**Background**

Schools and hobbyists who learn robotics need a small two-wheel robot car chassis. It drives as delivered, and they then add their own controller, motor driver and sensors. Planned volume is 20,000 a year.

**Goals**

- Carry 1 kg on top.
- With that load and 6 V, run at 0.5 m/s or more on a level floor and climb a 1:20 ramp steadily.
- Turn on the spot inside a 320 mm circle.
- Drive for 4 hours without payload on one set of cells, at about 2.4 W.
- Let the buyer count each wheel's travel in steps of 12 mm or finer, with slotted light barriers of 5 mm gap.
- Drive straight ahead as delivered. A motor driver must go in between without soldering.
- One switch, reached from above, stops both wheels.
- After a blocked wheel or a short circuit, the car must work again without a new part.

**Constraints**

- At most 240 mm long, 180 mm wide and 75 mm high, without payload.
- At most 400 g with cells.
- At least 15 mm of ground clearance, wheels aside.
- Ten or more fixing points for M3 screws on top. Nothing fixed to the top surface may stand more than 8 mm above it.
- Supply: 6 V from AA cells.
- Wheels sold for the common TT hobby drive must fit: shaft 5.4 mm round, 3.7 mm over two flats, 36.8 mm from tip to tip. The drive's two M3 mounting holes lie 17.5 mm apart, 20.5 mm behind the output axis.
- Use indoors, dry, 5 to 35 °C, on hard floors and thin carpet.

**Design reasoning**

**What the load and the ramp ask**

I size for 1.4 kg: the payload plus the mass limit. That weighs 13.7 N. A 1:20 ramp takes 0.69 N of pull, and rolling at an assumed 3% takes 0.41 N, so 1.1 N in all. Turning on the spot decides the layout. A steered axle needs a turning circle, and four driven wheels scrub sideways and need two more drives. I take two driven wheels and a swivel castor behind. Opposite wheel speeds then spin the car about the middle of its axle.

The farthest point from there is the trailing castor roller, 137.5 mm back, so the car turns in about 275 mm. The castor's pivot sits 113 mm behind the axle with 12 mm of trail.

**From a fast motor to a slow wheel**

A size 130 brushed motor turns at 9600 rpm at 6 V and stalls at 0.0028 N m. The wheel is 66 mm over the tread. With 48:1 it turns at 200 rpm unloaded, which is 0.69 m/s. With four greased plastic meshes at 60% efficiency, the wheel stalls at 0.0028 x 48 x 0.6 = 0.08 N m. I allow a quarter of that, 0.02 N m, for lasting duty. The ramp needs 1.1 / 2 x 0.033 = 0.018 N m at each wheel. At 30:1 the lasting torque would be only 0.013 N m, and at 120:1 the car would reach only 0.28 m/s.

The motor lies along the car, so the first stage is a crown gear, 24/8. Three spur stages follow: 36/9, 30/15 and 20/10. All three share one centre distance, 11.25 mm, so two axes are enough and the second gear idles on the output axis. The last stage has module 0.75, the others 0.5. Without losses the stalled motor would give 0.13 N m at the wheel. For a wheel blocked at speed I estimate 0.14 N m, still to be tested. That puts 0.14 / 0.0075 = 19 N on the last teeth, so they are the coarse ones and have round roots. Nylon and acetal alternate along the train, so no teeth mesh with their own kind.

**A wheel that hangs outside its bearings**

The wheel's middle is 28 mm from the gearbox's middle, and the bearings are 19 mm apart. If the payload sits over the axle, each wheel carries 7 N. The outer bearing then takes 7 x 37.5 / 19.1 = 14 N and the inner one 7 N. The outer bore is 2.3 mm long on a 5.4 mm journal, so it sees 1.1 MPa at 0.06 m/s. Greased nylon in ABS should bear that; its wear is to be tested.

The output shaft is two nylon ends tied by a steel pin, because the second gear has to turn freely between them. At the mouth of the outer end the pin carries about 103 N mm, or some 100 MPa across the corners of its 2 mm square. Stainless 304 yields at about 200 MPa, but the load reverses every turn at the sharp step from round to square, so the pin's fatigue life has to be worked out and tested. Beyond the pin, at the wheel's shoulder, the flatted nylon alone bears 7 x 17 = 119 N mm, about 11 MPa that reverses every turn. Its life is to be tested.

**Hanging the drives from a flat plate**

The deck could be moulded, but a plain moulded plate this long tends to warp, and ribs would take up mounting surface. I laser-cut it from 3 mm acrylic: 209.5 mm long, 150 mm over the bumper and 100 mm behind it. The weakest place is at the first rear wire slots, 75 mm behind the axle. With 10 N there the moment is 10 x 75 x 50 / 125 = 300 N mm. The net width is 81 mm, which gives 2.5 MPa. Acrylic bears some 10 MPa for long, so bending is no problem; cracks from corners and tight screws are. So the wire slots and the openings for the discs have 0.4 mm corners, and the drives' nuts are locking nuts that need only be snug. The switch's body has square corners, but in its opening such corners could start a crack, so they are relieved with the same 0.4 mm radius, under the switch's rim.

Each gearbox hangs between two T-shaped tabs cut from the same sheet. Their heads rest on the deck, and two M3 x 30 screws pass through tab, gearbox and tab. Brackets bent from steel would need their own screws through the deck. The payload presses the deck straight onto two 1 mm ribs on the gearbox. The overhung wheel tries to tip the gearbox, which pulls the inner tab down with about 7 N.

**Keeping the top free**

Cells on top would take the space that the buyer's boards need. I hang the holder with its four AA cells under the deck, partly between the motors and ahead of the castor. It has a snap-on lid, so cells are changed from below. The switch snaps into the deck and breaks the plus lead. The highest things on the deck are the tab heads, 5 mm up.

Each inner shaft end carries a 20-slot disc. One pulse is 207 / 20 = 10.4 mm of travel. The disc is 2 mm thick and runs under a cross-shaped opening, so a light barrier reaches down over it with 1.5 mm on each side.

**Leads and fuses**

Each motor has a red and a black 26 AWG lead with a keyed two-pole plug. One motor is connected with its poles crossed, so both wheels drive forwards. The driver goes between plugs and sockets. The leads run close under the deck, then down through clips on the motor straps, which spare the solder tags.

A resettable fuse at the holder holds 0.9 A and guards against a short. A second one sits on each motor's can, holds 0.4 A, and is warmed by a stalled motor so that it trips sooner. On the ramp a motor draws about 0.19 + 0.22 x 0.81 = 0.37 A, just under that while the fuse is cool.

**Making and assembling it**

At 40,000 drives a year, moulds suit the gearbox halves, gears, discs and rims. The halves are ABS with 1° of draft. The tyres are hollow natural rubber, moulded 0.8 mm smaller in radius than the rim's bed so that they grip it. The straps are clear TPU, 0.3 mm short, so they press each motor into its seat. The shaft's square pin is headed from wire. Motors, castor, holder, switch, fuses, plugs and fasteners are bought.

The gear pin, shaft and gears stack into the case from one side. The lid closes over four pegs with two screws, then the motor, strap, disc and fuse go on. The inner tabs drop into the deck, each gear motor comes up beside its tab, and the outer tab follows with the screws in it. Then come the holder, castor and wheels, the plugs and the cells. To service a drive, the wheel is pulled off, its motor unplugged and two nuts are undone.

**Check against the brief**

- 1 kg payload: met at rest (2.5 MPa in the deck) with its centre on the car's centre line, between axle and castor; missed ahead of the axle, and towards the rear corners, where the car tips sideways. Right over the axle, hard braking can lift the tail too. Counting the cells alone (92 g at 67.5 mm), 1 kg placed 6 mm ahead balances them. Much farther forward, the tail lifts. A ball castor under the nose must stop the car from tipping forward; its height has to suit the foot of the ramp, its housing costs ground clearance, and its drag under load must leave enough torque for the climb. For the corners I ask the buyer whether loads can be kept near the centre line.
- Speed: met by calculation. Rolling takes 8% of stall torque, which leaves 0.63 m/s, over the 0.5 asked.
- Ramp: to be tested. The torque, 0.018 of 0.02 N m, has only about a tenth to spare on an assumed drag and efficiency; if these prove worse, it takes a stronger motor. Also, at 35 °C a motor fuse holds less than its 0.4 A and may trip at 0.37 A. The motor fuses must hold that current on a warm can at 35 °C; a larger size trips later, so it has to be chosen together with the test of a blocked wheel. The holder's fuse carries both motors, 2 x 0.37 = 0.74 A, and must hold that at 35 °C too.
- Turning circle: met, 275 of 320 mm.
- Four hours: to be tested. It takes 0.4 A x 4 h = 1.6 Ah from alkaline cells.
- Travel steps: met, 10.4 of 12 mm, with 1.5 mm on each side of the disc.
- Straight running: to be tested, since two motors are never quite equal. Driver without soldering: met if the driver's leads carry matching plugs, which the buyer has to get.
- One switch for both wheels: met, as it breaks the plus lead that feeds both.
- Recovery after a fault: to be tested. With both motors stalled, each draws about 0.75 A, under the cold trip current of 0.8 A. The fuses depend on the cans' heat.
- Size: met, 217 x 162 x 66 mm within 240 x 180 x 75 mm. Mass: to be weighed with the ball castor, for which the estimated 360 g leave 40 g.
- Ground clearance: missed at the castor's fork, which ends 8.9 mm above the floor beside its roller; met elsewhere, with 19.8 mm under the motor fuses. With this fork, 15 mm would take a roller of 2 x (15 + 3.6) = 37 mm and a higher deck, so I ask the buyer whether castor housings may count as wheels.
- Fixing points: met, 15 holes of 3.4 to 3.8 mm, besides slots and larger holes. Height above the top surface: met, 5 of 8 mm.
- TT shaft: met, 5.4 mm round, 3.7 mm over the flats and 2 x 18.4 = 36.8 mm from tip to tip. Mounting holes: met, 17.5 mm apart and 20.5 mm behind the output axis. Supply from AA cells: met, 4 x 1.5 = 6 V.
- Thin carpet, and use from 5 to 35 °C: to be tested.

Weak spots that stay open: the outer tab's head bears on only about 6 mm² at the deck's edge and has to be wider. The holder clears the motor straps by about 0.2 mm, which moulding tolerances can use up, so the straps must get thinner there. The outer 6 mm of each tyre is not covered by the bumper, which needs to grow from 150 to 162 mm.

The model that follows doesn't have these changes yet. All four steps hold up its release:

1. Get the buyer's two answers.
2. Mend the weak spots, add the nose support and try it with 1 kg, on the ramp too.
3. Settle the fuses by test.
4. Run the other tests named above.

design.py (build123d, millimetres) builds the pieces and their assembly, and ends with product, the parts list, where each made piece names the folder of its shop programs. Its other words: bodies: what moves as one, the first standing still; joins: how the copies of a body hold; joints: a tree, each at 0 in the pose drawn; holds_by: the pair that keeps a setting, or hand, or load; flexible: thin and springy; couples: gears, screws, belts and cables; rolls: how it runs on the floor; cables: drawn only; order: each copy with the way it comes from, and how far; show: about six seconds of the product at work; along: threaded on before the wire is fixed; carries: the load of its use; yearly: how many are made in a year; spec: the ratings, loads, sizes and flows of such a product; drives: what moves each axis; tools: tool points with their payload. Part 1 of 2:

FILE: design.py
"""Two-wheel robot car chassis: an acrylic deck, two 48:1 gear motors with 65 mm wheels, and a swivel castor.

The axle lies along y at x = 0 and the nose points to -x, so the left wheel is at -y.
"""

import math

from build123d import *


# ---- Deck, laser-cut acrylic
SHEET = 3
DECK_W = 100
BUMPER_W, BUMPER_DEPTH, BUMPER_X = 150, 34, -45  # half an ellipse in front of BUMPER_X
TAIL_DEPTH, TAIL_X = 15.5, 115  # half an ellipse behind TAIL_X
SENSOR_HOLE, SENSOR_X = 20, -44.5
LINE_SLOT_W, LINE_SLOT_L, LINE_SLOT_X = 3.8, 39, -72.5  # slots for line sensors
WING_SLOT_L, WING_SLOT_AT, WING_SLOT_ANGLE = 50, (-62.5, 44), 67
WIRE_SLOT_L, WIRE_SLOT_W, WIRE_SLOT_PITCH = 9.5, 4.5, 8
FRONT_SLOTS_AT, REAR_SLOTS_AT = (SENSOR_X, 33), (85, 40)
CROSS_Y, CROSS_L, CROSS_W, CROSS_ARM = 22.5, 21, 7, 14.5  # long arm for the disc, short arm for a light fork
CORNER_R, WING_R = 0.4, 1  # against cracks; the wings' tips and roots
SIDE_HOLES = [(-61, 24, 3.8), (-29.5, 40, 3.8), (-22.5, 24, 3.4), (-17, 33, 5), (31.5, 14, 5), (46.5, 45, 3.4),
              (61.5, 37.5, 5), (112.5, 20, 3), (118, 45, 3.4), (124, 27, 3.4)]  # x, y and diameter, on both sides
CENTRE_HOLES = [(-15, 3.4), (0, 3.8), (14.5, 3.4)]  # x and diameter
M3, M3_CLEAR = 3, 3.2
SLOT_PLAY = (0.15, 0.25)  # along a tab and across it: the sheet's thickness scatters too

# ---- Motor tab, laser-cut acrylic
TAB_HEAD_W, TAB_HEAD_H = 15.5, 5
TAB_W, TAB_L = 10, 28  # stem, under the head
TAB_SLOT_L, TAB_HOLE = 5, 3.6  # let the gearbox be set hard against the deck

# ---- Encoder disc, moulded
DISC_D, DISC_SLOTS, DISC_SLOT_W, DISC_SLOT_L, DISC_SLOT_R = 25.5, 20, 1.45, 3.2, 9.4
DISC_T = 2  # leaves 1.5 on each side in a 5 mm light fork

# ---- Gearbox of the TT pattern: output shaft on z, motor at +x, lid at +z, parted at z = 0
BOX_FRONT, BOX_REAR, BOX_W, BOX_T, BOX_WALL, BOX_CORNER = -11.3, 26.3, 23, 18.8, 1.3, 5
BOX_IN, BOX_OUT = BOX_T / 2 - BOX_WALL, BOX_T / 2
DRAFT = 1
MOUNT_X, MOUNT_PITCH, MOUNT_BOSS = 20.5, 17.5, 5.4  # TT mounting holes
SEAT_H, SEATS = 1, [(-3, 1.2), (MOUNT_X, 3)]  # ribs that lie flat on the deck and give the upper nut room: x and width
LID_SCREW_X, LID_SCREW_PITCH, LID_SCREW_BOSS = 23.3, 10.6, 5.2
LID_SCREW_D, LID_SCREW_L, LID_SCREW_HEAD, LID_SCREW_SEAT = 1.7, 12, 3.2, 7.7  # the head bears LID_SCREW_SEAT over the parting
PEGS = [(-8.4, 8.6), (-8.4, -8.6), (24.2, 9.4), (24.2, -9.4)]
PEG_D, PEG_L, PEG_BOSS = 1.6, 2.4, 3.6
LUG_X, LUG_L, LUG_W, LUG_T, LUG_HOLE = -14, 5.2, 5.2, 2.6, 2.8
NECK_L, NECK_WALL = 11, 1  # socket for the motor
HOOK_X, HOOK_L, HOOK_W, HOOK_H = 31, 3, 2.8, 0.8  # for the strap
PIN_D, PIN_L, PIN_FOOT, PIN_BOSS, PIN_BOSS_H = 2, 16, -6.5, 4.4, 2  # gear pin
PIN_SEAT = PIN_D + 0.03  # the pin is shut in between case and lid
SHAFT_D, SHAFT_FLATS, SHAFT_TIP, SHAFT_SHOULDER = 5.4, 3.7, 18.4, 11  # TT output shaft
SHAFT_HOLE, SHAFT_HOLE_L, COLLAR_D, COLLAR_T, SLEEVE_D = 1.8, 6, 7, 1.2, 5
SQUARE, SQUARE_L, SQUARE_FOOT = 2, 20, -9  # steel pin that ties both shaft ends by its squares
JOURNAL_D = 2.5  # the pin's round middle, on which the second gear runs
RUN, JOURNAL_RUN, END_PLAY = 0.08, 0.12, 0.15  # play of a gear on steel, of nylon in the moulded bore, and along the axes
PIN_GRIP, PINION_GRIP = 0.06, 0.04  # interference on the square pin, which is shut in, and on the motor's knurled shaft
SOCKET_PLAY, RIB_D, RIB_RAMP = 0.1, 0.8, 1.5  # wheel and disc slide on up to the shaft's shoulders and hold by crush ribs
FLAT_BITE, ROUND_BITE = 0.1, 0.03  # a rib on each flat grips, and one on each round side centres
RIBS = [place for way in (1, -1) for place in ((0, way * ((SHAFT_FLATS + RIB_D) / 2 - FLAT_BITE)), (way * ((SHAFT_D + RIB_D) / 2 - ROUND_BITE), 0))]
LEAD_IN, GATE_ROOM = 0.3, 0.6  # the wheel's socket clears the gate mark on the shaft's tip

# ---- Gear train: 24/8 x 36/9 x 30/15 x 20/10 = 48
# The long teeth stay in mesh when the plays let the centres open. The slow and the last stage have round roots.
MODULE, PRESSURE_ANGLE, SHIFT, BACKLASH = 0.5, 20, 0.3, 0.1
WHEEL_FORM = (-SHIFT, 0.8, 1.75)  # shift, tip over the pitch circle and root under it, in modules
MOTOR_FORM, FAST_FORM, SLOW_FORM = (SHIFT, 1.2, 0.95), (SHIFT, 1.25, 1.15), (SHIFT, 1.35, 1.15)  # the pinions, as long as keeps their land
MOTOR_TEETH, CROWN_TEETH = 8, 24
CROWN_PINION_TEETH, SECOND_TEETH = 9, 36
PINION_TEETH, WHEEL_TEETH = 15, 30  # slow stage
LAST_MODULE, LAST_PINION_TEETH, OUTPUT_TEETH = 0.75, 10, 20  # coarser, for the shock of a blocked wheel
LAST_FORM, OUTPUT_FORM = (SHIFT, 1.3, 1), (-SHIFT, 0.7, 1.55)
CROWN_RATIO, FAST_RATIO, SLOW_RATIO = CROWN_TEETH / MOTOR_TEETH, SECOND_TEETH / CROWN_PINION_TEETH, WHEEL_TEETH / PINION_TEETH
LAST_RATIO = OUTPUT_TEETH / LAST_PINION_TEETH
PIN_X = MODULE * (PINION_TEETH + WHEEL_TEETH) / 2
# The crown gear lies on its boss, where its mesh pushes it, and the third gear on the crown gear's hub.
CROWN_Z, SECOND_Z, THIRD_Z, OUTPUT_Z = -4.1, -0.5, 3.1, 5.7  # each gear's back face
GEAR_FACE, THIRD_FACE, CROWN_HUB_D = 2, 1.8, 3.3
THRUST_D, THRUST_H = 4.6, 0.3  # hubs that keep the ends of the pinions' teeth off their neighbours
CROWN_INNER_R, CROWN_OUTER_R, CROWN_ROOT, CROWN_TIP = 5.8, 6.9, 2.7, 1.65  # root and tip under the motor's axis
MOTOR_PINION_L, MOTOR_PINION_Z = 5, 4.7  # from the can's front
SQUARES = [(0, SECOND_Z - END_PLAY - SQUARE_FOOT), (OUTPUT_Z - SQUARE_FOOT, SQUARE_L)]  # along the square pin

# ---- Motor of size 130: shaft on +z, the can's front at z = 0, solder tags at +y
CAN_D, CAN_FLATS, CAN_L, CAN_WALL, CAP_L = 20.1, 15.1, 20, 0.5, 5
NOSE_D, NOSE_L, TAIL_BOSS_D, TAIL_BOSS_L = 6.1, 1.6, 10, 2.3
MOTOR_SHAFT_D, MOTOR_SHAFT_L = 2, 9.4
ARMATURE_D, ARMATURE_L, ARMATURE_Z, AIR_GAP, COMMUTATOR_D = 13, 9, -14, 0.4, 3.6
TAG_X, TAG_EYE, TAG_W, TAG_T, TAG_H = 4.9, 7.3, 2, 0.3, 0.35  # the tags lie over the end cap's flat, beside the brush holder
CRIMP_W, CRIMP_L, CRIMP_DEPTH = 2.6, 3, 0.7  # tongues of the can, bent into notches of the end cap
STRAP_W, STRAP_T, STRAP_EYE = 7, 0.7, 2.5
STRAP_PULL = 0.3  # moulded so much short, it presses the motor into its seat
RELIEF_D, RELIEF_H, RELIEF_HOLE, RELIEF_PITCH = 2.6, 4, 1, 2.4  # two open clips on the strap's tail grip the leads and spare the tags
RELIEF_THROAT, RELIEF_MOUTH = 0.7, 1.5  # a lead is pressed in from the side
MOTOR_END = BOX_REAR + CAN_L + CAP_L
STRAP_END = MOTOR_END + TAIL_BOSS_L - STRAP_PULL
RELIEF_X = STRAP_END + STRAP_T + 0.6
NECK_FLAT = CAN_FLATS / 2 + 0.1 + NECK_WALL

# ---- Wheel: axis z, outer face at +z
WHEEL_D, WHEEL_W, TRACK = 66, 27, 135  # a nominal 65 mm wheel, over its tread blocks
RIM_W, LIP_R, LIP_T, BED_R, BARREL_WALL = 24.4, 26.6, 1.4, 24, 1.5
FACE_R, FACE_Z, RING_Z, WEB = 22.7, 10.2, 11.6, 1.6  # the spokes rise from FACE_Z at the barrel to the ring round the dish
DISH_R, DISH_Z, HUB_CAP_R, HUB_CAP_H = 9.3, 8.4, 5, 2.2
STUD_D, STUD_R, STUD_H = 1.8, 6.7, 1.2  # mock wheel nuts
SPOKES, WINDOW_IN, WINDOW_OUT, WINDOW_ANGLE, WINDOW_WALL, WINDOW_FOOT = 5, 10.4, 21.7, 26, 1.3, 4.5
WINDOW_BOW = (14.2, 4.9)  # a point of the window's curved side
LEDGE, LIP_BEVEL = 1.3, (1.8, 0.7)  # the spokes stand proud of a ledge round the barrel; the outer lip is dished
HUB_D, HUB_CORE = 7.6, 3.4
TYRE_WALL, BEAD_T = 2.6, 1.8  # the tyre is hollow
BEAD_R = BED_R - 0.8  # as moulded: stretched onto the bed, the beads carry the torque
SHOULDER_R, TREAD_DEPTH, TREAD_BLOCKS = 2, 0.8, 30
GROOVES = [(0, 1.6), (4.3, 0.8), (-4.3, 0.8), (8.6, 0.8), (-8.6, 0.8)]  # place across the tread and width
SIPE_W, SIPE = 0.8, [(-0.8, 0.4), (1, 4.3), (-0.6, 8.6), (-2.8, 14)]  # zigzag on one half: round and across the tread
WHEEL_ANGLE = {-1: -3, 1: -39}

# ---- Swivel castor of 1 inch on brass spacers: the plate's top at z = 0
CASTOR_X, CASTOR_HOLES = 113, (24, 30)
CASTOR_PLATE, CASTOR_T, TRAIL = (32, 38), 1, 12
ROLLER_D, ROLLER_W, FORK_GAP, AXLE_D = 25, 13, 14, 3
RACE_R, BALL_D, BALLS, LOWER_RACE_R, LOWER_BALL_D, LOWER_BALLS = 10.5, 2.5, 22, 4.6, 2, 12
FORK_R, FORK_Z, KINGPIN_D, KINGPIN_NECK = 13, -2.4, 6, 4
SPACER_L, SPACER_AF, SHORT_SCREW_L, LONG_SCREW_L, NUT_H, NUT_COLLAR = 10, 5.5, 6, 30, 2.4, 1.6

# ---- Rocker switch, battery holder, fuses and plugs
SWITCH_X, SWITCH_RIM, SWITCH_CUT = 28, (15, 10.5, 1.5), (13.7, 8.5)
SWITCH_DEPTH, SWITCH_TILT, SWITCH_TAGS, SWITCH_TAG_L = 10.5, 11, (0, 5), 6
HOLDER_X, HOLDER_HOLE_Y = 67.5, 23.5
HOLDER_L, HOLDER_W, HOLDER_H, HOLDER_FLOOR, HOLDER_END, HOLDER_SIDE = 58, 60.4, 17.8, 1, 1.4, 0.8  # hangs under the deck
HOLDER_CORNER, SADDLE_H, SADDLE_PITCH, FINGER_ROOM = 2.5, 3.2, 32, 18  # the cells lie on saddles, clear of the nuts
COVER_T, LATCH_W, LATCH_T, LATCH_Z, BARB, COVER_PLAY = 1, 14, 1.2, 6, (8, 0.7, 2.5), 0.1  # the holder's lid and its two latches
WAFER_D, WAFER_H, THIN_NUT_H = 6, 0.8, 1.5  # flat black screws go through deck and holder into captive nuts
CELL_D, CELL_L, CELL_PITCH = 14.3, 50.3, 14.7  # IEC LR6
CONTACT_T, BUTTON_H, TERMINAL_L, TERMINAL_D = 0.4, 0.6, 2, 2
CELL_Z, CONTACT_X = SADDLE_H + CELL_D / 2, HOLDER_L / 2 - HOLDER_END
PLUG, PLUG_PITCH, PLUG_IN, SOCKET_WALL = (7, 4.4, 2.8), 2, 4, 0.6  # two poles at 2 mm
PLUG_X, PLUG_Y = 18, 11  # the mouth of each socket, which is stuck under the deck
FUSE_BODY, FUSE_PITCH, FUSE_WIRE, FUSE_LEGS, FUSE_ANGLE = (11, 3, 8.9), 5.1, 0.5, (6.5, 4.5), 225  # radial PTC, in free air
MOTOR_FUSE_D, MOTOR_FUSE_T, MOTOR_FUSE_LEG, MOTOR_FUSE_X = 7.4, 3, 6.5, 42  # radial PTC under each motor's can
MOTOR_FUSE_Z = -(CAN_D + MOTOR_FUSE_T) / 2 - 0.1
LEAD_D, LEAD_BEND = 1.1, 6  # 26 AWG, and the radius that it is laid to

# ---- Heights and places
AXLE_Z = WHEEL_D / 2
DECK_Z = AXLE_Z + BOX_W / 2 + SEAT_H
DECK_TOP = DECK_Z + SHEET
CASTOR_H = DECK_Z - SPACER_L
PLUG_Z = DECK_Z - SOCKET_WALL - PLUG[2] / 2
DRIVE_Y = 39.5
TAB_Y = (DRIVE_Y - BOX_OUT - SHEET / 2, DRIVE_Y + BOX_OUT + SHEET / 2)  # inner and outer
TAB_HOLES_Z = (AXLE_Z + MOUNT_PITCH / 2, AXLE_Z - MOUNT_PITCH / 2)
WHEEL_Z = TRACK / 2 - DRIVE_Y  # the wheel's middle, from the gearbox's
HUB_END = SHAFT_SHOULDER - WHEEL_Z
DISC_FACE = DRIVE_Y - CROSS_Y + DISC_T / 2  # from the gearbox's middle: the disc runs in the middle of its cross

UP = (Align.CENTER, Align.CENTER, Align.MIN)
DOWN = (Align.CENTER, Align.CENTER, Align.MAX)


def polar(radius, degrees):
    return radius * math.cos(math.radians(degrees)), radius * math.sin(math.radians(degrees))


def lean(height, degrees=DRAFT):
    """What a drafted wall loses over its height."""
    return height * math.tan(math.radians(degrees))


def flatted(diameter, flats):
    """A circle with two flats, which face +y and -y."""
    with BuildSketch(mode=Mode.PRIVATE) as outline:
        Circle(diameter / 2)
        Rectangle(diameter + 1, flats, mode=Mode.INTERSECT)
    return outline.sketch


def profile(*points):
    """Half a section, from (radius, z) points, to be revolved about z."""
    with BuildSketch(Plane.XZ, mode=Mode.PRIVATE) as section:
        Polygon(*points, align=None)
    return section.sketch


# ---------------------------------------------------------------- acrylic pieces

def make_deck():
    with BuildPart() as deck:
        with BuildSketch() as outline:
            with Locations((BUMPER_X, 0)):
                Ellipse(BUMPER_DEPTH, BUMPER_W / 2)
                Rectangle(BUMPER_W, 2 * BUMPER_W, align=(Align.MIN, Align.CENTER), mode=Mode.SUBTRACT)
                Rectangle(TAIL_X - BUMPER_X, DECK_W, align=(Align.MIN, Align.CENTER))
            fillet(outline.vertices().filter_by_position(Axis.X, BUMPER_X - 0.1, BUMPER_X + 0.1), WING_R)
            with Locations((TAIL_X, 0)):
                Ellipse(TAIL_DEPTH, DECK_W / 2)
        extrude(amount=SHEET)
        with BuildSketch() as side:  # openings that both sides have
            with Locations(WING_SLOT_AT):
                SlotOverall(WING_SLOT_L, LINE_SLOT_W, rotation=WING_SLOT_ANGLE)
            with Locations(FRONT_SLOTS_AT), GridLocations(0, WIRE_SLOT_PITCH, 1, 3):
                RectangleRounded(WIRE_SLOT_L, WIRE_SLOT_W, CORNER_R)
            with Locations(REAR_SLOTS_AT), GridLocations(WIRE_SLOT_PITCH, 0, 3, 1):
                RectangleRounded(WIRE_SLOT_W, WIRE_SLOT_L, CORNER_R)
            with Locations((0, CROSS_Y)):
                RectangleRounded(CROSS_L, CROSS_W, CORNER_R)
                RectangleRounded(CROSS_W, CROSS_ARM, CORNER_R)
            with Locations(*[(MOUNT_X, y) for y in TAB_Y]):  # the inner tab's slot and the outer tab's notch, with relieved corners
                length, width = TAB_W + SLOT_PLAY[0], SHEET + SLOT_PLAY[1]
                Rectangle(length, width)
                with GridLocations(length - 2 * CORNER_R, width, 2, 2):
                    Circle(CORNER_R)
            for x, y, diameter in [*SIDE_HOLES, (HOLDER_X, HOLDER_HOLE_Y, M3_CLEAR)]:
                with Locations((x, y)):
                    Circle(diameter / 2)
            mirror(side.sketch_local, about=Plane.XZ)
        extrude(amount=SHEET, mode=Mode.SUBTRACT)
        with BuildSketch():  # openings on the centre line, and the castor's holes
            with Locations((LINE_SLOT_X, 0)):
                SlotOverall(LINE_SLOT_L, LINE_SLOT_W, rotation=90)
            for x, diameter in [(SENSOR_X, SENSOR_HOLE), *CENTRE_HOLES]:
                with Locations((x, 0)):
                    Circle(diameter / 2)
            with Locations((SWITCH_X, 0)):
                Rectangle(*SWITCH_CUT)
                with GridLocations(SWITCH_CUT[0] - 2 * CORNER_R, SWITCH_CUT[1], 2, 2):  # relieved corners, under the switch's rim
                    Circle(CORNER_R)
            with Locations((CASTOR_X, 0)), GridLocations(*CASTOR_HOLES, 2, 2):
                Circle(M3_CLEAR / 2)
        extrude(amount=SHEET, mode=Mode.SUBTRACT)
    return deck.part


def make_motor_tab():
    """The head stands on y = 0 and the stem hangs to -y."""
    upper, lower = (z - DECK_TOP for z in TAB_HOLES_Z)
    with BuildPart() as tab:
        with BuildSketch() as outline:
            Rectangle(TAB_HEAD_W, TAB_HEAD_H, align=(Align.CENTER, Align.MIN))
            fillet(outline.vertices().group_by(Axis.Y)[-1], 0.6)
            Rectangle(TAB_W, TAB_L, align=(Align.CENTER, Align.MAX))
            fillet(outline.vertices().group_by(Axis.Y)[0], 1.5)  # leads the stem into its slot
            with Locations((0, upper)):
                SlotOverall(TAB_SLOT_L, M3_CLEAR, rotation=90, mode=Mode.SUBTRACT)
            with Locations((0, lower)):
                Circle(TAB_HOLE / 2, mode=Mode.SUBTRACT)
        extrude(amount=SHEET)
    return tab.part


# ---------------------------------------------------------------- wheel and encoder disc

def shaft_socket(depth):
    """The room for a TT shaft, up from z = 0: a lead-in, two flats and four crush ribs, each with a ramp."""
    with BuildPart(mode=Mode.PRIVATE) as socket:
        extrude(flatted(SHAFT_D + SOCKET_PLAY, SHAFT_FLATS + SOCKET_PLAY), depth)
        extrude(flatted(SHAFT_D + SOCKET_PLAY + 2 * LEAD_IN, SHAFT_FLATS + SOCKET_PLAY + 2 * LEAD_IN), LEAD_IN, taper=45)
        with Locations((0, 0, RIB_RAMP + LEAD_IN)), Locations(*RIBS):
            Cone(RIB_D / 4, RIB_D / 2, RIB_RAMP, align=DOWN, mode=Mode.SUBTRACT)
            Cylinder(RIB_D / 2, depth, align=UP, mode=Mode.SUBTRACT)
    return socket.part


def make_encoder_disc():
    """The hub's end, which stops on the shaft's shoulder, is z = 0."""
    length = DISC_FACE - SHAFT_SHOULDER
    with BuildPart() as disc:
        Cone(HUB_D / 2, HUB_D / 2 + lean(length), length, align=UP)
        with BuildSketch(Plane.XY.offset(length)):
            Circle(DISC_D / 2)
            with PolarLocations(DISC_SLOT_R, DISC_SLOTS):
                Rectangle(DISC_SLOT_L, DISC_SLOT_W, mode=Mode.SUBTRACT)
        extrude(amount=-DISC_T)
        fillet(disc.faces().filter_by(GeomType.CONE).edges().filter_by(GeomType.CIRCLE).sort_by(Axis.Z)[-1], 0.5)
        add(shaft_socket(length), mode=Mode.SUBTRACT)
    return disc.part


def window(grow=0.0):
    """One opening between two spokes, on +x."""
    corner = polar(WINDOW_OUT, WINDOW_ANGLE)
    with BuildSketch(mode=Mode.PRIVATE) as opening:
        with BuildLine():
            for way in (1, -1):
                ThreePointArc((WINDOW_IN, 0), (WINDOW_BOW[0], way * WINDOW_BOW[1]), (corner[0], way * corner[1]))
            ThreePointArc(corner, (WINDOW_OUT, 0), (corner[0], -corner[1]))
        make_face()
        fillet(opening.vertices().sort_by(Axis.X)[0], 3)
        if grow:
            offset(amount=grow, kind=Kind.INTERSECTION)
    return opening.sketch.faces()[0]


def window_plugs(grow=0.0):
    """The five windows, narrowing from the wheel's face to their foot."""
    with BuildPart(mode=Mode.PRIVATE) as plugs:
        with BuildSketch(Plane.XY.offset(RIM_W / 2)):
            with PolarLocations(0, SPOKES, start_angle=180 / SPOKES):
                add(window(grow))
        extrude(amount=WINDOW_FOOT - RIM_W / 2, taper=1.5 * DRAFT)
    return plugs.part


def ledges(grow=0.0):
    """What is sunk between the spokes' ends."""
    with BuildPart(mode=Mode.PRIVATE) as sunk:
        revolve(profile((WINDOW_OUT - 1, FACE_Z - LEDGE - grow), (FACE_R - 0.1 + grow, FACE_Z - LEDGE - grow), (FACE_R + grow, FACE_Z), (FACE_R + grow, RIM_W / 2), (WINDOW_OUT - 1, RIM_W / 2)), Axis.Z)
        with BuildSketch(Plane.XY.offset(RIM_W / 2)), PolarLocations(0, SPOKES, start_angle=180 / SPOKES):
            Polygon((0, 0), polar(2 * LIP_R, -WINDOW_ANGLE + 2), polar(2 * LIP_R, WINDOW_ANGLE - 2), align=None)
        extrude(amount=-RIM_W / 2, mode=Mode.INTERSECT)
    return sunk.part


def rim_face(depth=0.0):
    """Cap, dish and spokes from the axis outward, as (radius, z), so far under the surface."""
    cap = [(0, DISH_Z + HUB_CAP_H - depth), (HUB_CAP_R - 0.6 - depth, DISH_Z + HUB_CAP_H - depth), (HUB_CAP_R - depth, DISH_Z - depth)]
    dish = [(DISH_R - 1 + 0.7 * depth, DISH_Z - depth), (DISH_R + 0.7 * depth, RING_Z - depth), (WINDOW_IN + 2, RING_Z - depth)]
    return cap + dish + [(FACE_R - 0.7, FACE_Z - depth)]


def make_rim():
    half, mouth = RIM_W / 2, BED_R - BARREL_WALL
    hub_top = DISH_Z + HUB_CAP_H - WEB
    with BuildPart() as rim:
        with BuildSketch(Plane.XZ) as section:
            barrel = [(FACE_R + 0.2, half - LIP_BEVEL[1]), (FACE_R + LIP_BEVEL[0], half), (LIP_R, half), (LIP_R, half - LIP_T + 0.1), (BED_R, half - LIP_T),
                      (BED_R, LIP_T - half), (LIP_R, LIP_T - half - 0.1), (LIP_R, -half), (mouth, -half)]
            Polygon(*rim_face(), (FACE_R, FACE_Z), *barrel, *rim_face(WEB)[::-1], align=None)
            fillet(section.vertices().filter_by_position(Axis.X, HUB_CAP_R - 0.7, WINDOW_IN + 1), 0.5)  # cap and dish
            fillet(section.vertices().filter_by_position(Axis.X, FACE_R - 0.1, LIP_R).group_by(Axis.Y)[-1], 0.5)  # outer lip
        revolve(axis=Axis.Z)
        under_face = revolve(profile(*rim_face(WEB / 2), (BED_R - 0.5, FACE_Z - WEB / 2), (BED_R - 0.5, -half), (0, -half)), Axis.Z, mode=Mode.PRIVATE)
        add(window_plugs(WINDOW_WALL) & under_face)  # the spokes are hollow between these walls
        add(window_plugs(), mode=Mode.SUBTRACT)
        add(ledges(), mode=Mode.SUBTRACT)
        with Locations((0, 0, HUB_END)):
            Cone(HUB_D / 2, HUB_D / 2 + lean(hub_top - HUB_END, 0.6), hub_top - HUB_END, align=UP)
            Cone(HUB_CORE / 2, HUB_CORE / 2 - lean(hub_top - HUB_END, 0.6), hub_top - HUB_END, align=UP, mode=Mode.SUBTRACT)
            add(shaft_socket(SHAFT_TIP - SHAFT_SHOULDER + GATE_ROOM), mode=Mode.SUBTRACT)
        with Locations((0, 0, DISH_Z)), PolarLocations(STUD_R, SPOKES):
            Cone(STUD_D / 2, STUD_D / 2 - 0.2, STUD_H, align=UP)
    return rim.part


def sipes():
    """One zigzag across the tread, on +x."""
    with BuildPart(mode=Mode.PRIVATE) as cut:
        with BuildSketch(Plane.YZ.offset(WHEEL_D / 2 - TREAD_DEPTH - 0.1)):
            for way in (1, -1):
                Polygon(*[(way * (-u + SIPE_W / 2), way * v) for u, v in SIPE], *[(way * (-u - SIPE_W / 2), way * v) for u, v in SIPE[::-1]], align=None)
        extrude(amount=2 * TREAD_DEPTH)
    return cut.part


def tyre_hollow():
    """Half the room inside the tyre, as (radius, z) from the bead to the tread."""
    bead, side, under = RIM_W / 2 - LIP_T - BEAD_T, WHEEL_W / 2 - TYRE_WALL, WHEEL_D / 2 - TYRE_WALL
    return [(BEAD_R, bead), (LIP_R + 0.8, bead), (under - 1.4, side), (under - 0.6, side), (under, side - 0.8)]


def make_tyre():
    half, radius, bead = WHEEL_W / 2, WHEEL_D / 2, RIM_W / 2 - LIP_T  # the beads lie between the rim's lips
    wall = [(radius, half), (LIP_R + 2.6, half), (LIP_R + 0.1, RIM_W / 2), (LIP_R + 0.1, bead), (BEAD_R, bead), *tyre_hollow()]
    with BuildPart() as tyre:
        with BuildSketch(Plane.XZ) as section:
            Polygon(*wall, *[(r, -z) for r, z in wall[::-1]], align=None)
            fillet(section.vertices().group_by(Axis.X)[-1], SHOULDER_R)
            fillet(section.vertices().filter_by_position(Axis.X, LIP_R + 2.5, LIP_R + 2.7), 4)
            for place, width in GROOVES:
                with Locations((radius, place)):
                    Rectangle(2 * TREAD_DEPTH, width, mode=Mode.SUBTRACT)
        revolve(axis=Axis.Z)
        zigzag = sipes()
        with PolarLocations(0, TREAD_BLOCKS):
            add(zigzag, mode=Mode.SUBTRACT)
    return tyre.part


# ---------------------------------------------------------------- gearbox

def box_outline(inset=0.0):
    with BuildSketch(mode=Mode.PRIVATE) as outline:
        with Locations(((BOX_FRONT + BOX_REAR) / 2, 0)):
            Rectangle(BOX_REAR - BOX_FRONT - 2 * inset, BOX_W - 2 * inset)
        fillet(outline.vertices().group_by(Axis.X)[0], BOX_CORNER - inset)
    return outline.sketch


def motor_room(length=NECK_L + 1):
    """What the motor's can and nose take out of the half above the parting."""
    with BuildPart(mode=Mode.PRIVATE) as room:
        with BuildSketch(Plane.YZ.offset(BOX_REAR - 1)):
            add(flatted(CAN_D + 0.2, CAN_FLATS + 0.2))
        extrude(amount=length + 1)
        split(bisect_by=Plane((BOX_REAR, 0, CAN_FLATS / 2), z_dir=(1, 0, -lean(1, 0.6))))  # the can's seat has draft too
        with BuildSketch(Plane.YZ.offset(BOX_REAR + 1)):
            Circle(NOSE_D / 2 + 0.05)
        extrude(amount=-NOSE_L - 1.4)
    return room.part


def gear_room():
    """The hollow of one half, less the bosses of its pegs and screws."""
    bosses = [(PEG_BOSS, PEGS[:2]), *[(d, [(x, pitch / 2), (x, -pitch / 2)]) for d, x, pitch in
                                      ((MOUNT_BOSS, MOUNT_X, MOUNT_PITCH), (LID_SCREW_BOSS, LID_SCREW_X, LID_SCREW_PITCH))]]
    with BuildPart(mode=Mode.PRIVATE) as room:
        extrude(box_outline(BOX_WALL), BOX_IN, taper=DRAFT)
        fillet(room.edges().group_by(Axis.Z)[-1], 0.4)
        for diameter, places in bosses:
            with Locations(*places):
                Cone(diameter / 2, diameter / 2 + lean(BOX_OUT), BOX_OUT, align=UP, mode=Mode.SUBTRACT)
    return room.solids().sort_by(SortBy.VOLUME)[-1]  # the corners behind the bosses stay solid


def gearbox_half():
    """What case and lid share, from the parting at z = 0 up to the outer face."""
    with BuildPart(mode=Mode.PRIVATE) as half:
        with BuildSketch(Plane.YZ.offset(BOX_REAR - 0.5)):
            add(flatted(CAN_D + 0.2 + 2 * NECK_WALL, 2 * NECK_FLAT))
        extrude(amount=NECK_L + 1)
        with BuildSketch():
            with Locations((BOX_REAR, 0)):
                Rectangle(2 * NECK_L, 2 * BOX_W)
        extrude(amount=BOX_OUT, taper=DRAFT, mode=Mode.INTERSECT)
        shell = extrude(box_outline(), BOX_OUT, taper=DRAFT, mode=Mode.PRIVATE)
        add(shell.fillet(0.6, shell.edges().group_by(Axis.Z)[-1]))
        with BuildSketch(Plane.XZ):  # seats, square across the box where its walls have draft
            for x, width in SEATS:
                with Locations((x, 0)):
                    Trapezoid(width + 0.4, BOX_OUT - 0.6, 90 - DRAFT, align=(Align.CENTER, Align.MIN))
        extrude(amount=BOX_W / 2 + SEAT_H, both=True)
        add(gear_room(), mode=Mode.SUBTRACT)
        add(motor_room(), mode=Mode.SUBTRACT)
        with BuildSketch(Plane.XZ):  # hook, with a ramp for the strap
            Polygon((HOOK_X, NECK_FLAT), (HOOK_X + HOOK_L, NECK_FLAT), (HOOK_X + 1, NECK_FLAT + HOOK_H), (HOOK_X, NECK_FLAT + HOOK_H), align=None)
        extrude(amount=HOOK_W / 2, both=True)
        with Locations((0, 0, BOX_OUT)):  # the bearing is longer than the wall is thick
            Cone(COLLAR_D / 2 + 0.5, COLLAR_D / 2 + 0.2, SHAFT_SHOULDER - BOX_OUT - LEAD_IN, align=UP)
        Cylinder((SHAFT_D + JOURNAL_RUN) / 2, SHAFT_TIP, align=UP, mode=Mode.SUBTRACT)
        with Locations((0, 0, BOX_IN)):
            Cone((SHAFT_D + JOURNAL_RUN + LEAD_IN) / 2, (SHAFT_D + JOURNAL_RUN) / 2, LEAD_IN, align=UP, mode=Mode.SUBTRACT)
        with Locations((MOUNT_X, 0)), GridLocations(0, MOUNT_PITCH, 1, 2):
            Cone(M3_CLEAR / 2 + 0.05, M3_CLEAR / 2 + 0.05 - lean(BOX_OUT, 0.6), BOX_OUT, align=UP, mode=Mode.SUBTRACT)
    return half.part


def make_gearbox_case():
    with BuildPart() as case:
        add(gearbox_half(), rotation=(180, 0, 0))
        with BuildSketch():
            with Locations((BOX_FRONT + 0.5, 0)):
                Rectangle(LUG_L + 0.5, LUG_W, align=(Align.MAX, Align.CENTER))
            with Locations((LUG_X, 0)):
                Circle(LUG_HOLE / 2, mode=Mode.SUBTRACT)
        extrude(amount=-LUG_T)
        with Locations(*PEGS):
            Cone(PEG_D / 2, PEG_D / 2 - 0.15, PEG_L, align=UP)
        with Locations((PIN_X, 0, -BOX_IN)):  # carries the gear pin and the crown gear
            Cone(PIN_BOSS / 2 + 0.1, PIN_BOSS / 2, BOX_IN + CROWN_Z, align=UP)
        with Locations((PIN_X, 0, PIN_FOOT)):
            Cylinder(PIN_SEAT / 2, PIN_L, align=UP, mode=Mode.SUBTRACT)
        with Locations((PIN_X, 0, CROWN_Z)):
            Cone(PIN_SEAT / 2, PIN_SEAT / 2 + LEAD_IN, LEAD_IN, align=DOWN, mode=Mode.SUBTRACT)
        with Locations((LID_SCREW_X, 0)), GridLocations(0, LID_SCREW_PITCH, 1, 2):
            Cone(0.35 * LID_SCREW_D, 0.41 * LID_SCREW_D, BOX_OUT, align=DOWN, mode=Mode.SUBTRACT)  # pilots
    return case.part


def make_gearbox_lid():
    with BuildPart() as lid:
        add(gearbox_half())
        with Locations((PIN_X, 0, BOX_OUT)):  # locating boss, which holds the gear pin's end
            Cone(PIN_BOSS / 2, PIN_BOSS / 2 - 0.1, PIN_BOSS_H, align=UP)
        fillet(lid.edges().group_by(Axis.Z)[-1], 0.5)
        with Locations((PIN_X, 0, BOX_IN)):
            Cylinder(PIN_SEAT / 2, PIN_FOOT + PIN_L + 0.3 - BOX_IN, align=UP, mode=Mode.SUBTRACT)
            Cone(PIN_SEAT / 2 + LEAD_IN, PIN_SEAT / 2, LEAD_IN, align=UP, mode=Mode.SUBTRACT)
        with Locations(*PEGS):  # deep, to core the corners out
            Cone(PEG_D / 2 + 0.05, PEG_D / 2 - 0.2, 2.5 * PEG_L, align=UP, mode=Mode.SUBTRACT)
        with Locations((LID_SCREW_X, 0, LID_SCREW_SEAT)), GridLocations(0, LID_SCREW_PITCH, 1, 2):  # the heads lie sunk, under the outer tab
            Cylinder(LID_SCREW_HEAD / 2 + 0.1, BOX_OUT - LID_SCREW_SEAT, align=UP, mode=Mode.SUBTRACT)
            Cone(LID_SCREW_D / 2 + 0.2, LID_SCREW_D / 2 + 0.1, LID_SCREW_SEAT, align=DOWN, mode=Mode.SUBTRACT)
    return lid.part


def half_tooth(teeth, shift, radius, module=MODULE):
    """Half the angle that an involute tooth takes up at this radius, in degrees."""
    angle, pitch = math.radians(PRESSURE_ANGLE), module * teeth / 2
    thickness = module * (math.pi / 2 + 2 * shift * math.tan(angle)) - BACKLASH / 2
    there = math.acos(min(pitch * math.cos(angle) / radius, 1))
    return math.degrees(thickness / (2 * pitch) + math.tan(angle) - angle - math.tan(there) + there)


def spur(teeth, form, module=MODULE, round_root=False):
    """A spur gear's outline with a tooth on +x. A round root is one arc, tangent to both flanks."""
    pitch, (shift, over, under) = module * teeth / 2, form
    root, tip = pitch - module * under, pitch + module * over
    start = max(root, pitch * math.cos(math.radians(PRESSURE_ANGLE)))
    flank = [(r, half_tooth(teeth, shift, r, module)) for r in (start, 0.6 * start + 0.4 * tip, tip)]
    foot, land, step = flank[0][1], flank[-1][1], 360 / teeth
    gap = math.radians(step / 2 - foot)
    heel = root * math.cos(gap) / (1 - math.sin(gap)) if round_root else root  # where the flank begins
    with BuildSketch(mode=Mode.PRIVATE) as outline:
        with BuildLine(mode=Mode.PRIVATE) as tooth:
            for way in (1, -1):
                ThreePointArc(*[polar(r, way * angle) for r, angle in flank])
                if start > heel:
                    Line(polar(heel, way * foot), polar(start, way * foot))
            Line(polar(tip, -land), polar(tip, land))
            if round_root:
                ThreePointArc(polar(heel, foot), polar(root, step / 2), polar(heel, step - foot))
            else:
                Line(polar(root, foot), polar(root, step - foot))
        make_face([edge.rotate(Axis.Z, k * step) for k in range(teeth) for edge in tooth.edges()])
    return outline.sketch


def crown_tooth():
    """A face tooth on +x, standing on z = 0. At each radius it is the rack that the motor pinion rolls on there."""
    base = MODULE * MOTOR_TEETH / 2 * math.cos(math.radians(PRESSURE_ANGLE))
    with BuildPart(mode=Mode.PRIVATE) as tooth:
        for radius in (CROWN_INNER_R, CROWN_OUTER_R):
            rolls = radius / CROWN_RATIO
            slope = math.tan(math.acos(base / rolls))
            half = rolls * math.radians(180 / MOTOR_TEETH - half_tooth(MOTOR_TEETH, SHIFT, rolls)) - BACKLASH / 2
            foot, top = half + slope * (CROWN_ROOT - rolls), half - slope * (rolls - CROWN_TIP)
            with BuildSketch(Plane.YZ.offset(radius)):
                Polygon((-foot, 0), (foot, 0), (top, CROWN_ROOT - CROWN_TIP), (-top, CROWN_ROOT - CROWN_TIP), align=None)
        loft(ruled=True)
    return tooth.part


def bore(diameter, length):
    """A gear's bore up from z = 0, with a lead-in at its foot."""
    radius = diameter / 2
    return revolve(profile((0, 0), (radius + LEAD_IN / 2, 0), (radius, LEAD_IN), (radius, length), (0, length)), Axis.Z, mode=Mode.PRIVATE)


def make_motor_pinion():
    with BuildPart() as pinion:
        extrude(spur(MOTOR_TEETH, MOTOR_FORM), MOTOR_PINION_L)
        add(bore(MOTOR_SHAFT_D - PINION_GRIP, MOTOR_PINION_L), mode=Mode.SUBTRACT)
    return pinion.part


def make_crown_gear():
    web, length = -CROWN_ROOT - CROWN_Z, THIRD_Z - CROWN_Z
    with BuildPart() as gear:
        Cylinder(CROWN_OUTER_R + 0.2, web, align=UP)
        tooth = crown_tooth()
        with Locations((0, 0, web)), PolarLocations(0, CROWN_TEETH):
            add(tooth)
        extrude(spur(CROWN_PINION_TEETH, FAST_FORM), length - THRUST_H)
        Cylinder(CROWN_HUB_D / 2, length, align=UP)  # the third gear rides on it
        add(bore(PIN_D + RUN, length), mode=Mode.SUBTRACT)
    return gear.part


def make_second_gear():
    length = OUTPUT_Z - END_PLAY - SECOND_Z
    with BuildPart() as gear:
        extrude(spur(SECOND_TEETH, WHEEL_FORM), GEAR_FACE)
        extrude(spur(PINION_TEETH, SLOW_FORM, round_root=True), length - THRUST_H)
        Cylinder(THRUST_D / 2, length, align=UP)
        add(bore(JOURNAL_D + RUN, length), mode=Mode.SUBTRACT)
    return gear.part


def make_third_gear():
    length = BOX_IN - END_PLAY - THIRD_Z
    with BuildPart() as gear:
        extrude(spur(WHEEL_TEETH, WHEEL_FORM, round_root=True), THIRD_FACE)
        pinion = spur(LAST_PINION_TEETH, LAST_FORM, LAST_MODULE, round_root=True)
        extrude(pinion.rotate(Axis.Z, 180 / LAST_PINION_TEETH), length - THRUST_H)  # a gap faces the output gear's tooth
        Cylinder(THRUST_D / 2, length, align=UP)
        add(bore(PIN_D + RUN, length), mode=Mode.SUBTRACT)
    return gear.part


def shaft_stub(foot, socket):
    """Collar, journal and flatted tip of a shaft end, over a square socket. foot and socket count from the gearbox's middle; the foot is z = 0."""
    collar, tip = BOX_IN - END_PLAY - foot, SHAFT_TIP - foot
    with BuildPart(mode=Mode.PRIVATE) as stub:
        Cylinder(SHAFT_D / 2, tip, align=UP)
        chamfer(stub.edges().group_by(Axis.Z)[-1], LEAD_IN)
        with Locations((0, 0, SHAFT_SHOULDER - foot)), GridLocations(0, SHAFT_FLATS + SHAFT_D, 1, 2):
            Box(SHAFT_D, SHAFT_D, SHAFT_TIP, align=UP, mode=Mode.SUBTRACT)
        chamfer(stub.faces().sort_by(Axis.Z)[-1].edges().filter_by(GeomType.LINE), LEAD_IN)
        with Locations((0, 0, collar)):
            Cylinder(COLLAR_D / 2, COLLAR_T, align=DOWN)
        with Locations((0, 0, tip)):
            Hole(SHAFT_HOLE / 2, SHAFT_HOLE_L)
        with BuildSketch():
            Rectangle(SQUARE - PIN_GRIP, SQUARE - PIN_GRIP)
            Circle((JOURNAL_D - PIN_GRIP) / 2, mode=Mode.INTERSECT)
        extrude(amount=socket - foot, mode=Mode.SUBTRACT)
        chamfer(stub.faces().sort_by(Axis.Z)[0].inner_wires()[0].edges(), LEAD_IN)
    return stub.part


def make_output_gear():
    with BuildPart() as gear:
        extrude(spur(OUTPUT_TEETH, OUTPUT_FORM, LAST_MODULE, round_root=True), GEAR_FACE)
        Cylinder(SLEEVE_D / 2, GEAR_FACE, align=UP, mode=Mode.SUBTRACT)
        add(shaft_stub(OUTPUT_Z, SQUARE_FOOT + SQUARE_L))
    return gear.part


def make_shaft_end():
    """The inner end, for the encoder disc; the second gear rides on its foot."""
    with BuildPart() as end:
        add(shaft_stub(END_PLAY - SECOND_Z, -SQUARE_FOOT))
    return end.part


def make_square_pin():
    """Round between the two shaft ends, with a square that bottoms in each."""
    with BuildPart() as pin:
        Cylinder(JOURNAL_D / 2, SQUARE_L, align=UP)
        chamfer(pin.edges().filter_by(GeomType.CIRCLE), LEAD_IN)
        for start, end in SQUARES:
            with BuildSketch(Plane.XY.offset(start)):
                Circle(JOURNAL_D)
                Rectangle(SQUARE, SQUARE, mode=Mode.SUBTRACT)
            extrude(amount=end - start, mode=Mode.SUBTRACT)
    return pin.part


def strap_line(out=0.0):
    """Half the strap's run over neck, end cap and rear bearing, so far outside them."""
    return [(HOOK_X - STRAP_EYE, NECK_FLAT + out), (BOX_REAR + NECK_L, NECK_FLAT + out), (MOTOR_END + 0.4 * out, CAN_FLATS / 2 + out),
            (STRAP_END + out, TAIL_BOSS_D / 2 + 0.4 * out)]


def make_motor_strap():
    """In the gearbox's frame."""
    inside, outside = ([*line, *[(x, -z) for x, z in line[::-1]]] for line in (strap_line(), strap_line(STRAP_T)))
    with BuildPart() as strap:
        with BuildSketch(Plane.XZ):
            Polygon(*inside, *outside[::-1], align=None)
        extrude(amount=STRAP_W / 2, both=True)
        with BuildSketch(Plane.XZ):
            with Locations((RELIEF_X, 0)):
                SlotCenterToCenter(RELIEF_PITCH, RELIEF_D, rotation=90)
                with GridLocations(0, RELIEF_PITCH, 1, 2):
                    Circle(RELIEF_HOLE / 2, mode=Mode.SUBTRACT)
                    throat = [(0, RELIEF_THROAT / 2), (RELIEF_HOLE / 2, RELIEF_THROAT / 2), (RELIEF_D / 2, RELIEF_MOUTH / 2)]
                    Polygon(*[(x, -z) for x, z in throat], *throat[::-1], align=None, mode=Mode.SUBTRACT)
        extrude(amount=RELIEF_H / 2, both=True)
        with Locations((HOOK_X, 0)):
            Box(HOOK_L + 0.4, HOOK_W + 0.2, BOX_W, align=(Align.MIN, Align.CENTER, Align.CENTER), mode=Mode.SUBTRACT)
    return strap.part


# ---------------------------------------------------------------- bought: motor

def make_motor_can():
    with BuildPart() as can:
        extrude(flatted(CAN_D, CAN_FLATS), -CAN_L)
        fillet(can.faces().sort_by(Axis.Z)[-1].edges(), 0.9)
        with BuildSketch(Plane.XY.offset(-CAN_WALL)):
            add(flatted(CAN_D - 2 * CAN_WALL, CAN_FLATS - 2 * CAN_WALL))
        extrude(amount=-CAN_L, mode=Mode.SUBTRACT)
        with Locations((0, 0, 1 - CAN_L)), PolarLocations(CAN_D / 2 - CRIMP_DEPTH + CAN_WALL / 2, 2):
            Box(CAN_WALL, CRIMP_W, CRIMP_L + 1, align=DOWN)
        Cylinder(NOSE_D / 2, NOSE_L, align=UP)
        Hole(MOTOR_SHAFT_D / 2 + 0.02)
    return can.part


def make_motor_magnets():
    with BuildPart() as magnets:
        with BuildSketch(Plane.XY.offset(ARMATURE_Z - 2)):
            add(flatted(CAN_D - 2 * CAN_WALL, ARMATURE_D - 1))
            Circle(ARMATURE_D / 2 + AIR_GAP, mode=Mode.SUBTRACT)
        extrude(amount=ARMATURE_L + 4)
    return magnets.part


def make_motor_brush():
    """Solder tag and brush in one strip, about the middle of the end cap."""
    with BuildPart() as brush:
        with BuildSketch():
            with BuildLine():
                Polyline((TAG_EYE + TAG_W / 2, CAN_FLATS / 2 + TAG_H), (TAG_X, CAN_FLATS / 2 + TAG_H), (TAG_X, 4), (COMMUTATOR_D / 2 + TAG_T / 2, 2), (COMMUTATOR_D / 2 + TAG_T / 2, -1.5))
                offset(amount=TAG_T / 2, kind=Kind.INTERSECTION)
            make_face()
        extrude(amount=TAG_W / 2, both=True)
        with Locations((TAG_EYE, CAN_FLATS / 2, 0)):
            Cylinder(TAG_W / 4, 2, rotation=(90, 0, 0), mode=Mode.SUBTRACT)
    return brush.part


def make_motor_cap():
    with BuildPart() as cap:
        with BuildSketch(Plane.XY.offset(-CAN_L)):
            add(flatted(CAN_D, CAN_FLATS))
        extrude(amount=-CAP_L)
        fillet(cap.faces().sort_by(Axis.Z)[0].edges().filter_by(GeomType.CIRCLE), 1.5)
        with Locations((0, 0, -CAN_L - CAP_L)):
            Cylinder(TAIL_BOSS_D / 2, TAIL_BOSS_L, align=DOWN)
            Cylinder(MOTOR_SHAFT_D / 2 + 0.02, TAIL_BOSS_L + 1, mode=Mode.SUBTRACT)
        with BuildSketch(Plane.XY.offset(-CAN_L)):
            add(flatted(CAN_D - 3, CAN_FLATS - 3))
        extrude(amount=1 - CAP_L, mode=Mode.SUBTRACT)
        with Locations((0, CAN_FLATS / 2, -CAN_L - CAP_L / 2)), GridLocations(2 * TAG_X, 0, 2, 1):
            Box(TAG_T, 4, TAG_W, mode=Mode.SUBTRACT)
        with BuildSketch(Plane.XZ.offset(-CAN_FLATS / 2)), Locations((0, -CAN_L)):  # seam round the brush holder
            Rectangle(2 * TAG_X + TAG_T, 2 * (CAP_L - 1))
            Rectangle(2 * TAG_X - TAG_T, 2 * (CAP_L - 1 - TAG_T), mode=Mode.SUBTRACT)
        extrude(amount=TAG_T, mode=Mode.SUBTRACT)
        with Locations((0, 0, -CAN_L)), PolarLocations(CAN_D / 2, 2):
            Box(2 * CRIMP_DEPTH, CRIMP_W + 1, CAP_L, align=DOWN, mode=Mode.SUBTRACT)
    return cap.part


def make_motor_rotor():
    with BuildPart() as rotor:
        with BuildSketch(Plane.XY.offset(ARMATURE_Z)):  # three poles
            Circle(ARMATURE_D / 2)
            Circle(ARMATURE_D / 2 - 1, mode=Mode.SUBTRACT)
            with PolarLocations(ARMATURE_D / 2, 3, start_angle=60):
                Rectangle(4, 2, mode=Mode.SUBTRACT)
            with PolarLocations(ARMATURE_D / 4 - 0.3, 3):
                Rectangle(ARMATURE_D / 2 - 0.6, 2)
        extrude(amount=ARMATURE_L)
        with Locations((0, 0, MOTOR_SHAFT_L)):
            Cylinder(MOTOR_SHAFT_D / 2, MOTOR_SHAFT_L + CAN_L + CAP_L + 1.5, align=DOWN)
        chamfer(rotor.edges().group_by(Axis.Z)[-1], 0.2)
    return rotor.part


def make_motor_windings():
    with BuildPart() as windings:
        with Locations((0, 0, ARMATURE_Z + ARMATURE_L / 2)), PolarLocations(3.3, 3):
            Box(3, 5, ARMATURE_L + 4)
            Box(3, 2, ARMATURE_L, mode=Mode.SUBTRACT)
        with Locations((0, 0, ARMATURE_Z)):  # commutator
            Cylinder(COMMUTATOR_D / 2, CAN_L + CAP_L + ARMATURE_Z - 1.2, align=DOWN)
            Cylinder(MOTOR_SHAFT_D / 2, CAN_L, align=DOWN, mode=Mode.SUBTRACT)
    return windings.part


# ---------------------------------------------------------------- bought: castor

def make_castor_plate():
    race, dish = FORK_Z + BALL_D, FORK_Z + 0.2
    underside = [(KINGPIN_NECK / 2, dish), (RACE_R - 4, dish), (RACE_R - 1, race), (RACE_R + 1, race), (FORK_R, -CASTOR_T)]
    with BuildPart() as plate:
        with BuildSketch():
            RectangleRounded(*CASTOR_PLATE, 4)
            Circle(FORK_R, mode=Mode.SUBTRACT)
            with GridLocations(*CASTOR_HOLES, 2, 2):
                Circle(M3_CLEAR / 2 + 0.1, mode=Mode.SUBTRACT)
        extrude(amount=-CASTOR_T)
        revolve(profile(*underside, *[(r, z + CASTOR_T) for r, z in underside[::-1]]), Axis.Z)
    return plate.part


def make_castor_kingpin():
    """Shouldered rivet with the lower race washer."""
    dish, race = FORK_Z + 0.2, FORK_Z - CASTOR_T - LOWER_BALL_D
    rim, neck, head = LOWER_RACE_R + LOWER_BALL_D / 2 + 0.1, KINGPIN_NECK / 2, KINGPIN_D / 2
    with BuildPart() as kingpin:
        revolve(profile((0, dish + 2.2), (neck, dish + 2), (head + 0.5, dish + CASTOR_T), (neck, dish + CASTOR_T), (neck, dish), (head, dish), (head, race),
                        (rim, race), (rim, race + 1.2), (rim + 0.8, race + 1.2), (rim + 0.8, race - 0.8), (head, race - 0.8), (neck, race - 1.8), (0, race - 2)), Axis.Z)
    return kingpin.part


def make_castor_balls():
    with BuildPart() as balls:
        with Locations((0, 0, FORK_Z + BALL_D / 2)), PolarLocations(RACE_R, BALLS):
            Sphere(BALL_D / 2)
        with Locations((0, 0, FORK_Z - CASTOR_T - LOWER_BALL_D / 2)), PolarLocations(LOWER_RACE_R, LOWER_BALLS):
            Sphere(LOWER_BALL_D / 2)
    return balls.part


def make_castor_fork():
    under, axle = FORK_Z - CASTOR_T, ROLLER_D / 2 - CASTOR_H
    with BuildPart() as fork:
        with BuildSketch(Plane.XZ.offset(FORK_GAP / 2), Plane.XZ.offset(-FORK_GAP / 2 - CASTOR_T)):  # legs
            Polygon((-10, under), (TRAIL - 2.6, axle - 2.4), (TRAIL + 3.4, axle + 0.8), (10, under), align=None)
            with Locations((TRAIL, axle)):
                Circle(3.6)
        extrude(amount=CASTOR_T)
        revolve(profile((KINGPIN_D / 2 + 0.1, under), (FORK_R, under), (FORK_R, FORK_Z + 1), (FORK_R - CASTOR_T, FORK_Z + 1),
                        (FORK_R - CASTOR_T, FORK_Z), (KINGPIN_D / 2 + 0.1, FORK_Z)), Axis.Z)
        with Locations(Location((TRAIL, 0, axle), (90, 0, 0))):  # axle rivet
            Cylinder(AXLE_D / 2, FORK_GAP)
            with Locations((0, 0, FORK_GAP / 2 + CASTOR_T), Location((0, 0, -FORK_GAP / 2 - CASTOR_T), (180, 0, 0))):
                Cone(2.7, 1.6, 1, align=UP)
    return fork.part


def make_castor_roller():
    with BuildPart() as roller:
        Cylinder(ROLLER_D / 2, ROLLER_W)
        fillet(roller.edges().filter_by(GeomType.CIRCLE), 2)
        with Locations((0, 0, ROLLER_W / 2), (0, 0, -ROLLER_W / 2)):
            Cylinder(ROLLER_D / 2 - 3, 7, mode=Mode.SUBTRACT)
        Cylinder(AXLE_D + 0.5, FORK_GAP - 0.4)
        Hole(AXLE_D / 2 + 0.1)
    return roller.part

# ---------------------------------------------------------------- bought: switch, holder, cells, fuses and plugs

def make_switch_housing():
    (length, width), rim = SWITCH_CUT, SWITCH_RIM[2]
    with BuildPart() as housing:
        Box(*SWITCH_RIM, align=UP)
        fillet(housing.edges().filter_by(Axis.Z), 1)
        chamfer(housing.faces().sort_by(Axis.Z)[-1].edges(), 0.5)
        Box(length - 0.3, width - 0.3, SWITCH_DEPTH, align=DOWN)
        with BuildSketch(Plane.XZ):  # snap wedges
            end = length / 2 - 0.2
            Polygon((end, 0.1 - SHEET), (end + 0.7, -SHEET - 0.3), (end, -0.75 * SWITCH_DEPTH), align=None)
            mirror(about=Plane.YZ)
        extrude(amount=0.22 * width, both=True)
        with Locations((0, 0, -4)):  # well for the rocker
            Box(length - 2.3, width - 1.7, SWITCH_DEPTH, align=UP, mode=Mode.SUBTRACT)
        with Locations(Location((0, 0, rim / 2), (90, 0, 0))):
            Cylinder(0.65, width - 0.8, mode=Mode.SUBTRACT)
        with Locations(*[(-x, 0, -SWITCH_DEPTH) for x in SWITCH_TAGS]):
            Box(0.8, 2.8, SWITCH_TAG_L, align=DOWN)
    return housing.part


def make_switch_rocker():
    """Level, about its pivot."""
    radius, top = SWITCH_CUT[0] / 2 - 1.3, SWITCH_RIM[2] / 2 + 0.3
    ends = top + lean(radius, SWITCH_TILT)
    with BuildPart() as rocker:
        with BuildSketch(Plane.XZ):
            Circle(radius)
            Polygon((0, top), (-radius, ends), (-radius, -2), (radius, -2), (radius, ends), align=None, mode=Mode.INTERSECT)
        extrude(amount=SWITCH_CUT[1] / 2 - 1, both=True)
        Cylinder(0.6, SWITCH_CUT[1] - 0.9, rotation=(90, 0, 0))
    return rocker.part


def make_holder_tray():
    """The floor lies on z = 0 and the cells along x."""
    inside = HOLDER_W - 2 * HOLDER_SIDE
    with BuildPart() as tray:
        with BuildSketch():
            RectangleRounded(HOLDER_L, HOLDER_W, HOLDER_CORNER)
        extrude(amount=HOLDER_H)
        with BuildSketch(Plane.XY.offset(HOLDER_FLOOR)):
            RectangleRounded(2 * CONTACT_X, inside, HOLDER_CORNER - HOLDER_END)
        extrude(amount=HOLDER_H, mode=Mode.SUBTRACT)
        with GridLocations(0, CELL_PITCH, 1, 3):  # ribs between the cells
            Box(2 * CONTACT_X, 1.2, CELL_Z - 3, align=UP)
        with GridLocations(SADDLE_PITCH, 0, 2, 1):
            Box(1.2, inside, SADDLE_H, align=UP)
        with Locations((0, 0, CELL_Z)):
            Box(FINGER_ROOM, HOLDER_W, HOLDER_H, align=UP, mode=Mode.SUBTRACT)
        with BuildSketch(Plane.YZ):  # a ramp leads each latch on, and a square face holds it
            Polygon((HOLDER_W / 2, LATCH_Z), (HOLDER_W / 2 + BARB[1], LATCH_Z), (HOLDER_W / 2, LATCH_Z + BARB[2]), align=None)
            mirror(about=Plane.YZ)
        extrude(amount=BARB[0] / 2, both=True)
        with BuildSketch(Plane.XY.offset(HOLDER_FLOOR)), GridLocations(0, 2 * HOLDER_HOLE_Y, 1, 2):  # pockets that keep the nuts from turning
            Circle(0.8 * SPACER_AF)
            RegularPolygon(SPACER_AF / 2 + 0.05, 6, major_radius=False, mode=Mode.SUBTRACT)
        extrude(amount=SADDLE_H - HOLDER_FLOOR - 0.2)
        with GridLocations(0, 2 * HOLDER_HOLE_Y, 1, 2):
            Hole(M3_CLEAR / 2)
        with Locations(*[Location((-HOLDER_L / 2, way * 1.5 * CELL_PITCH, CELL_Z), (0, 90, 0)) for way in (1, -1)]):
            Cylinder(TERMINAL_D / 2, 3 * HOLDER_END, mode=Mode.SUBTRACT)  # for the terminals' rivets
    return tray.part


def make_holder_lid():
    """In the tray's frame."""
    latch = HOLDER_W / 2 + COVER_PLAY + LATCH_T / 2
    with BuildPart() as lid:
        with BuildSketch(Plane.XY.offset(HOLDER_H)):
            RectangleRounded(HOLDER_L, HOLDER_W, HOLDER_CORNER)
            Rectangle(LATCH_W, 2 * latch + LATCH_T)
        extrude(amount=COVER_T)
        with Locations((0, 0, HOLDER_H)):
            with GridLocations(0, 2 * latch, 1, 2):
                Box(LATCH_W, LATCH_T, HOLDER_H - LATCH_Z + 2.5, align=DOWN)
            with GridLocations(0, CELL_PITCH, 1, 3):  # ribs that stiffen it and locate it between the tray's ends
                Box(2 * (CONTACT_X - COVER_PLAY), 1.2, 2, align=DOWN)
        with Locations((0, 0, LATCH_Z - COVER_PLAY)):  # windows for the barbs
            Box(BARB[0] + 0.4, 2 * HOLDER_W, BARB[2] + 0.4, align=UP, mode=Mode.SUBTRACT)
    return lid.part


def contact_spring():
    """Conical spring on a contact plate, drawn 0.2 into the cell that it presses."""
    length = 2 * (CONTACT_X - CONTACT_T) - BUTTON_H - CELL_L - 0.5
    with BuildPart(mode=Mode.PRIVATE) as spring:
        with BuildLine(mode=Mode.PRIVATE):  # three turns
            coil = Spline(*[(*polar(3.8 - 1.8 * k / 24, 45 * k), CONTACT_T + 0.4 + length * k / 24) for k in range(25)])
        with BuildSketch(Plane(coil @ 0, z_dir=coil % 0)):
            Circle(0.3)
        sweep(path=coil, is_frenet=True)
        with Locations((3.8, 0, CONTACT_T)):  # crimp on the wire's end
            Box(1.2, 1.2, 0.9, align=UP)
    return spring.part


def make_holder_link():
    """Joins one cell's minus end to the next one's plus. The plate's back is z = 0."""
    with BuildPart() as link:
        with BuildSketch():
            SlotCenterToCenter(CELL_PITCH, 5, rotation=90)
            with Locations((0, -CELL_PITCH / 2)):
                Circle(4.8)
        extrude(amount=CONTACT_T)
        with Locations((0, CELL_PITCH / 2)):
            Cylinder(2, CONTACT_T + BUTTON_H, align=UP)
        spring = contact_spring()
        with Locations((0, -CELL_PITCH / 2)):
            add(spring)
    return link.part


def make_holder_plus():
    with BuildPart() as plus:
        Cylinder(2.5, CONTACT_T + BUTTON_H, align=UP)
        Cylinder(TERMINAL_D / 2, HOLDER_END + TERMINAL_L, align=DOWN)
    return plus.part


def make_holder_minus():
    with BuildPart() as minus:
        Cylinder(4.8, CONTACT_T, align=UP)
        Cylinder(TERMINAL_D / 2, HOLDER_END + TERMINAL_L, align=DOWN)
        add(contact_spring())
    return minus.part


def make_cell():
    with BuildPart() as cell:
        Cylinder(CELL_D / 2, CELL_L - 1.2, align=UP)
        chamfer(cell.edges().filter_by(GeomType.CIRCLE), 0.4)
        Cylinder(2.55, CELL_L, align=UP)
    return cell.part


def make_fuse():
    """The long leg runs along x from the origin, and the short one lies under it."""
    with BuildPart() as fuse:
        with Locations((FUSE_LEGS[0], 0, -FUSE_PITCH / 2)):
            Box(*FUSE_BODY, align=(Align.MIN, Align.CENTER, Align.CENTER))
        fillet(fuse.edges(), 1.2)
        for k, length in enumerate(FUSE_LEGS):
            with BuildSketch(Plane.YZ.offset(FUSE_LEGS[0])):
                with Locations((0, -k * FUSE_PITCH)):
                    Circle(FUSE_WIRE / 2)
            extrude(amount=-length)
    return fuse.part
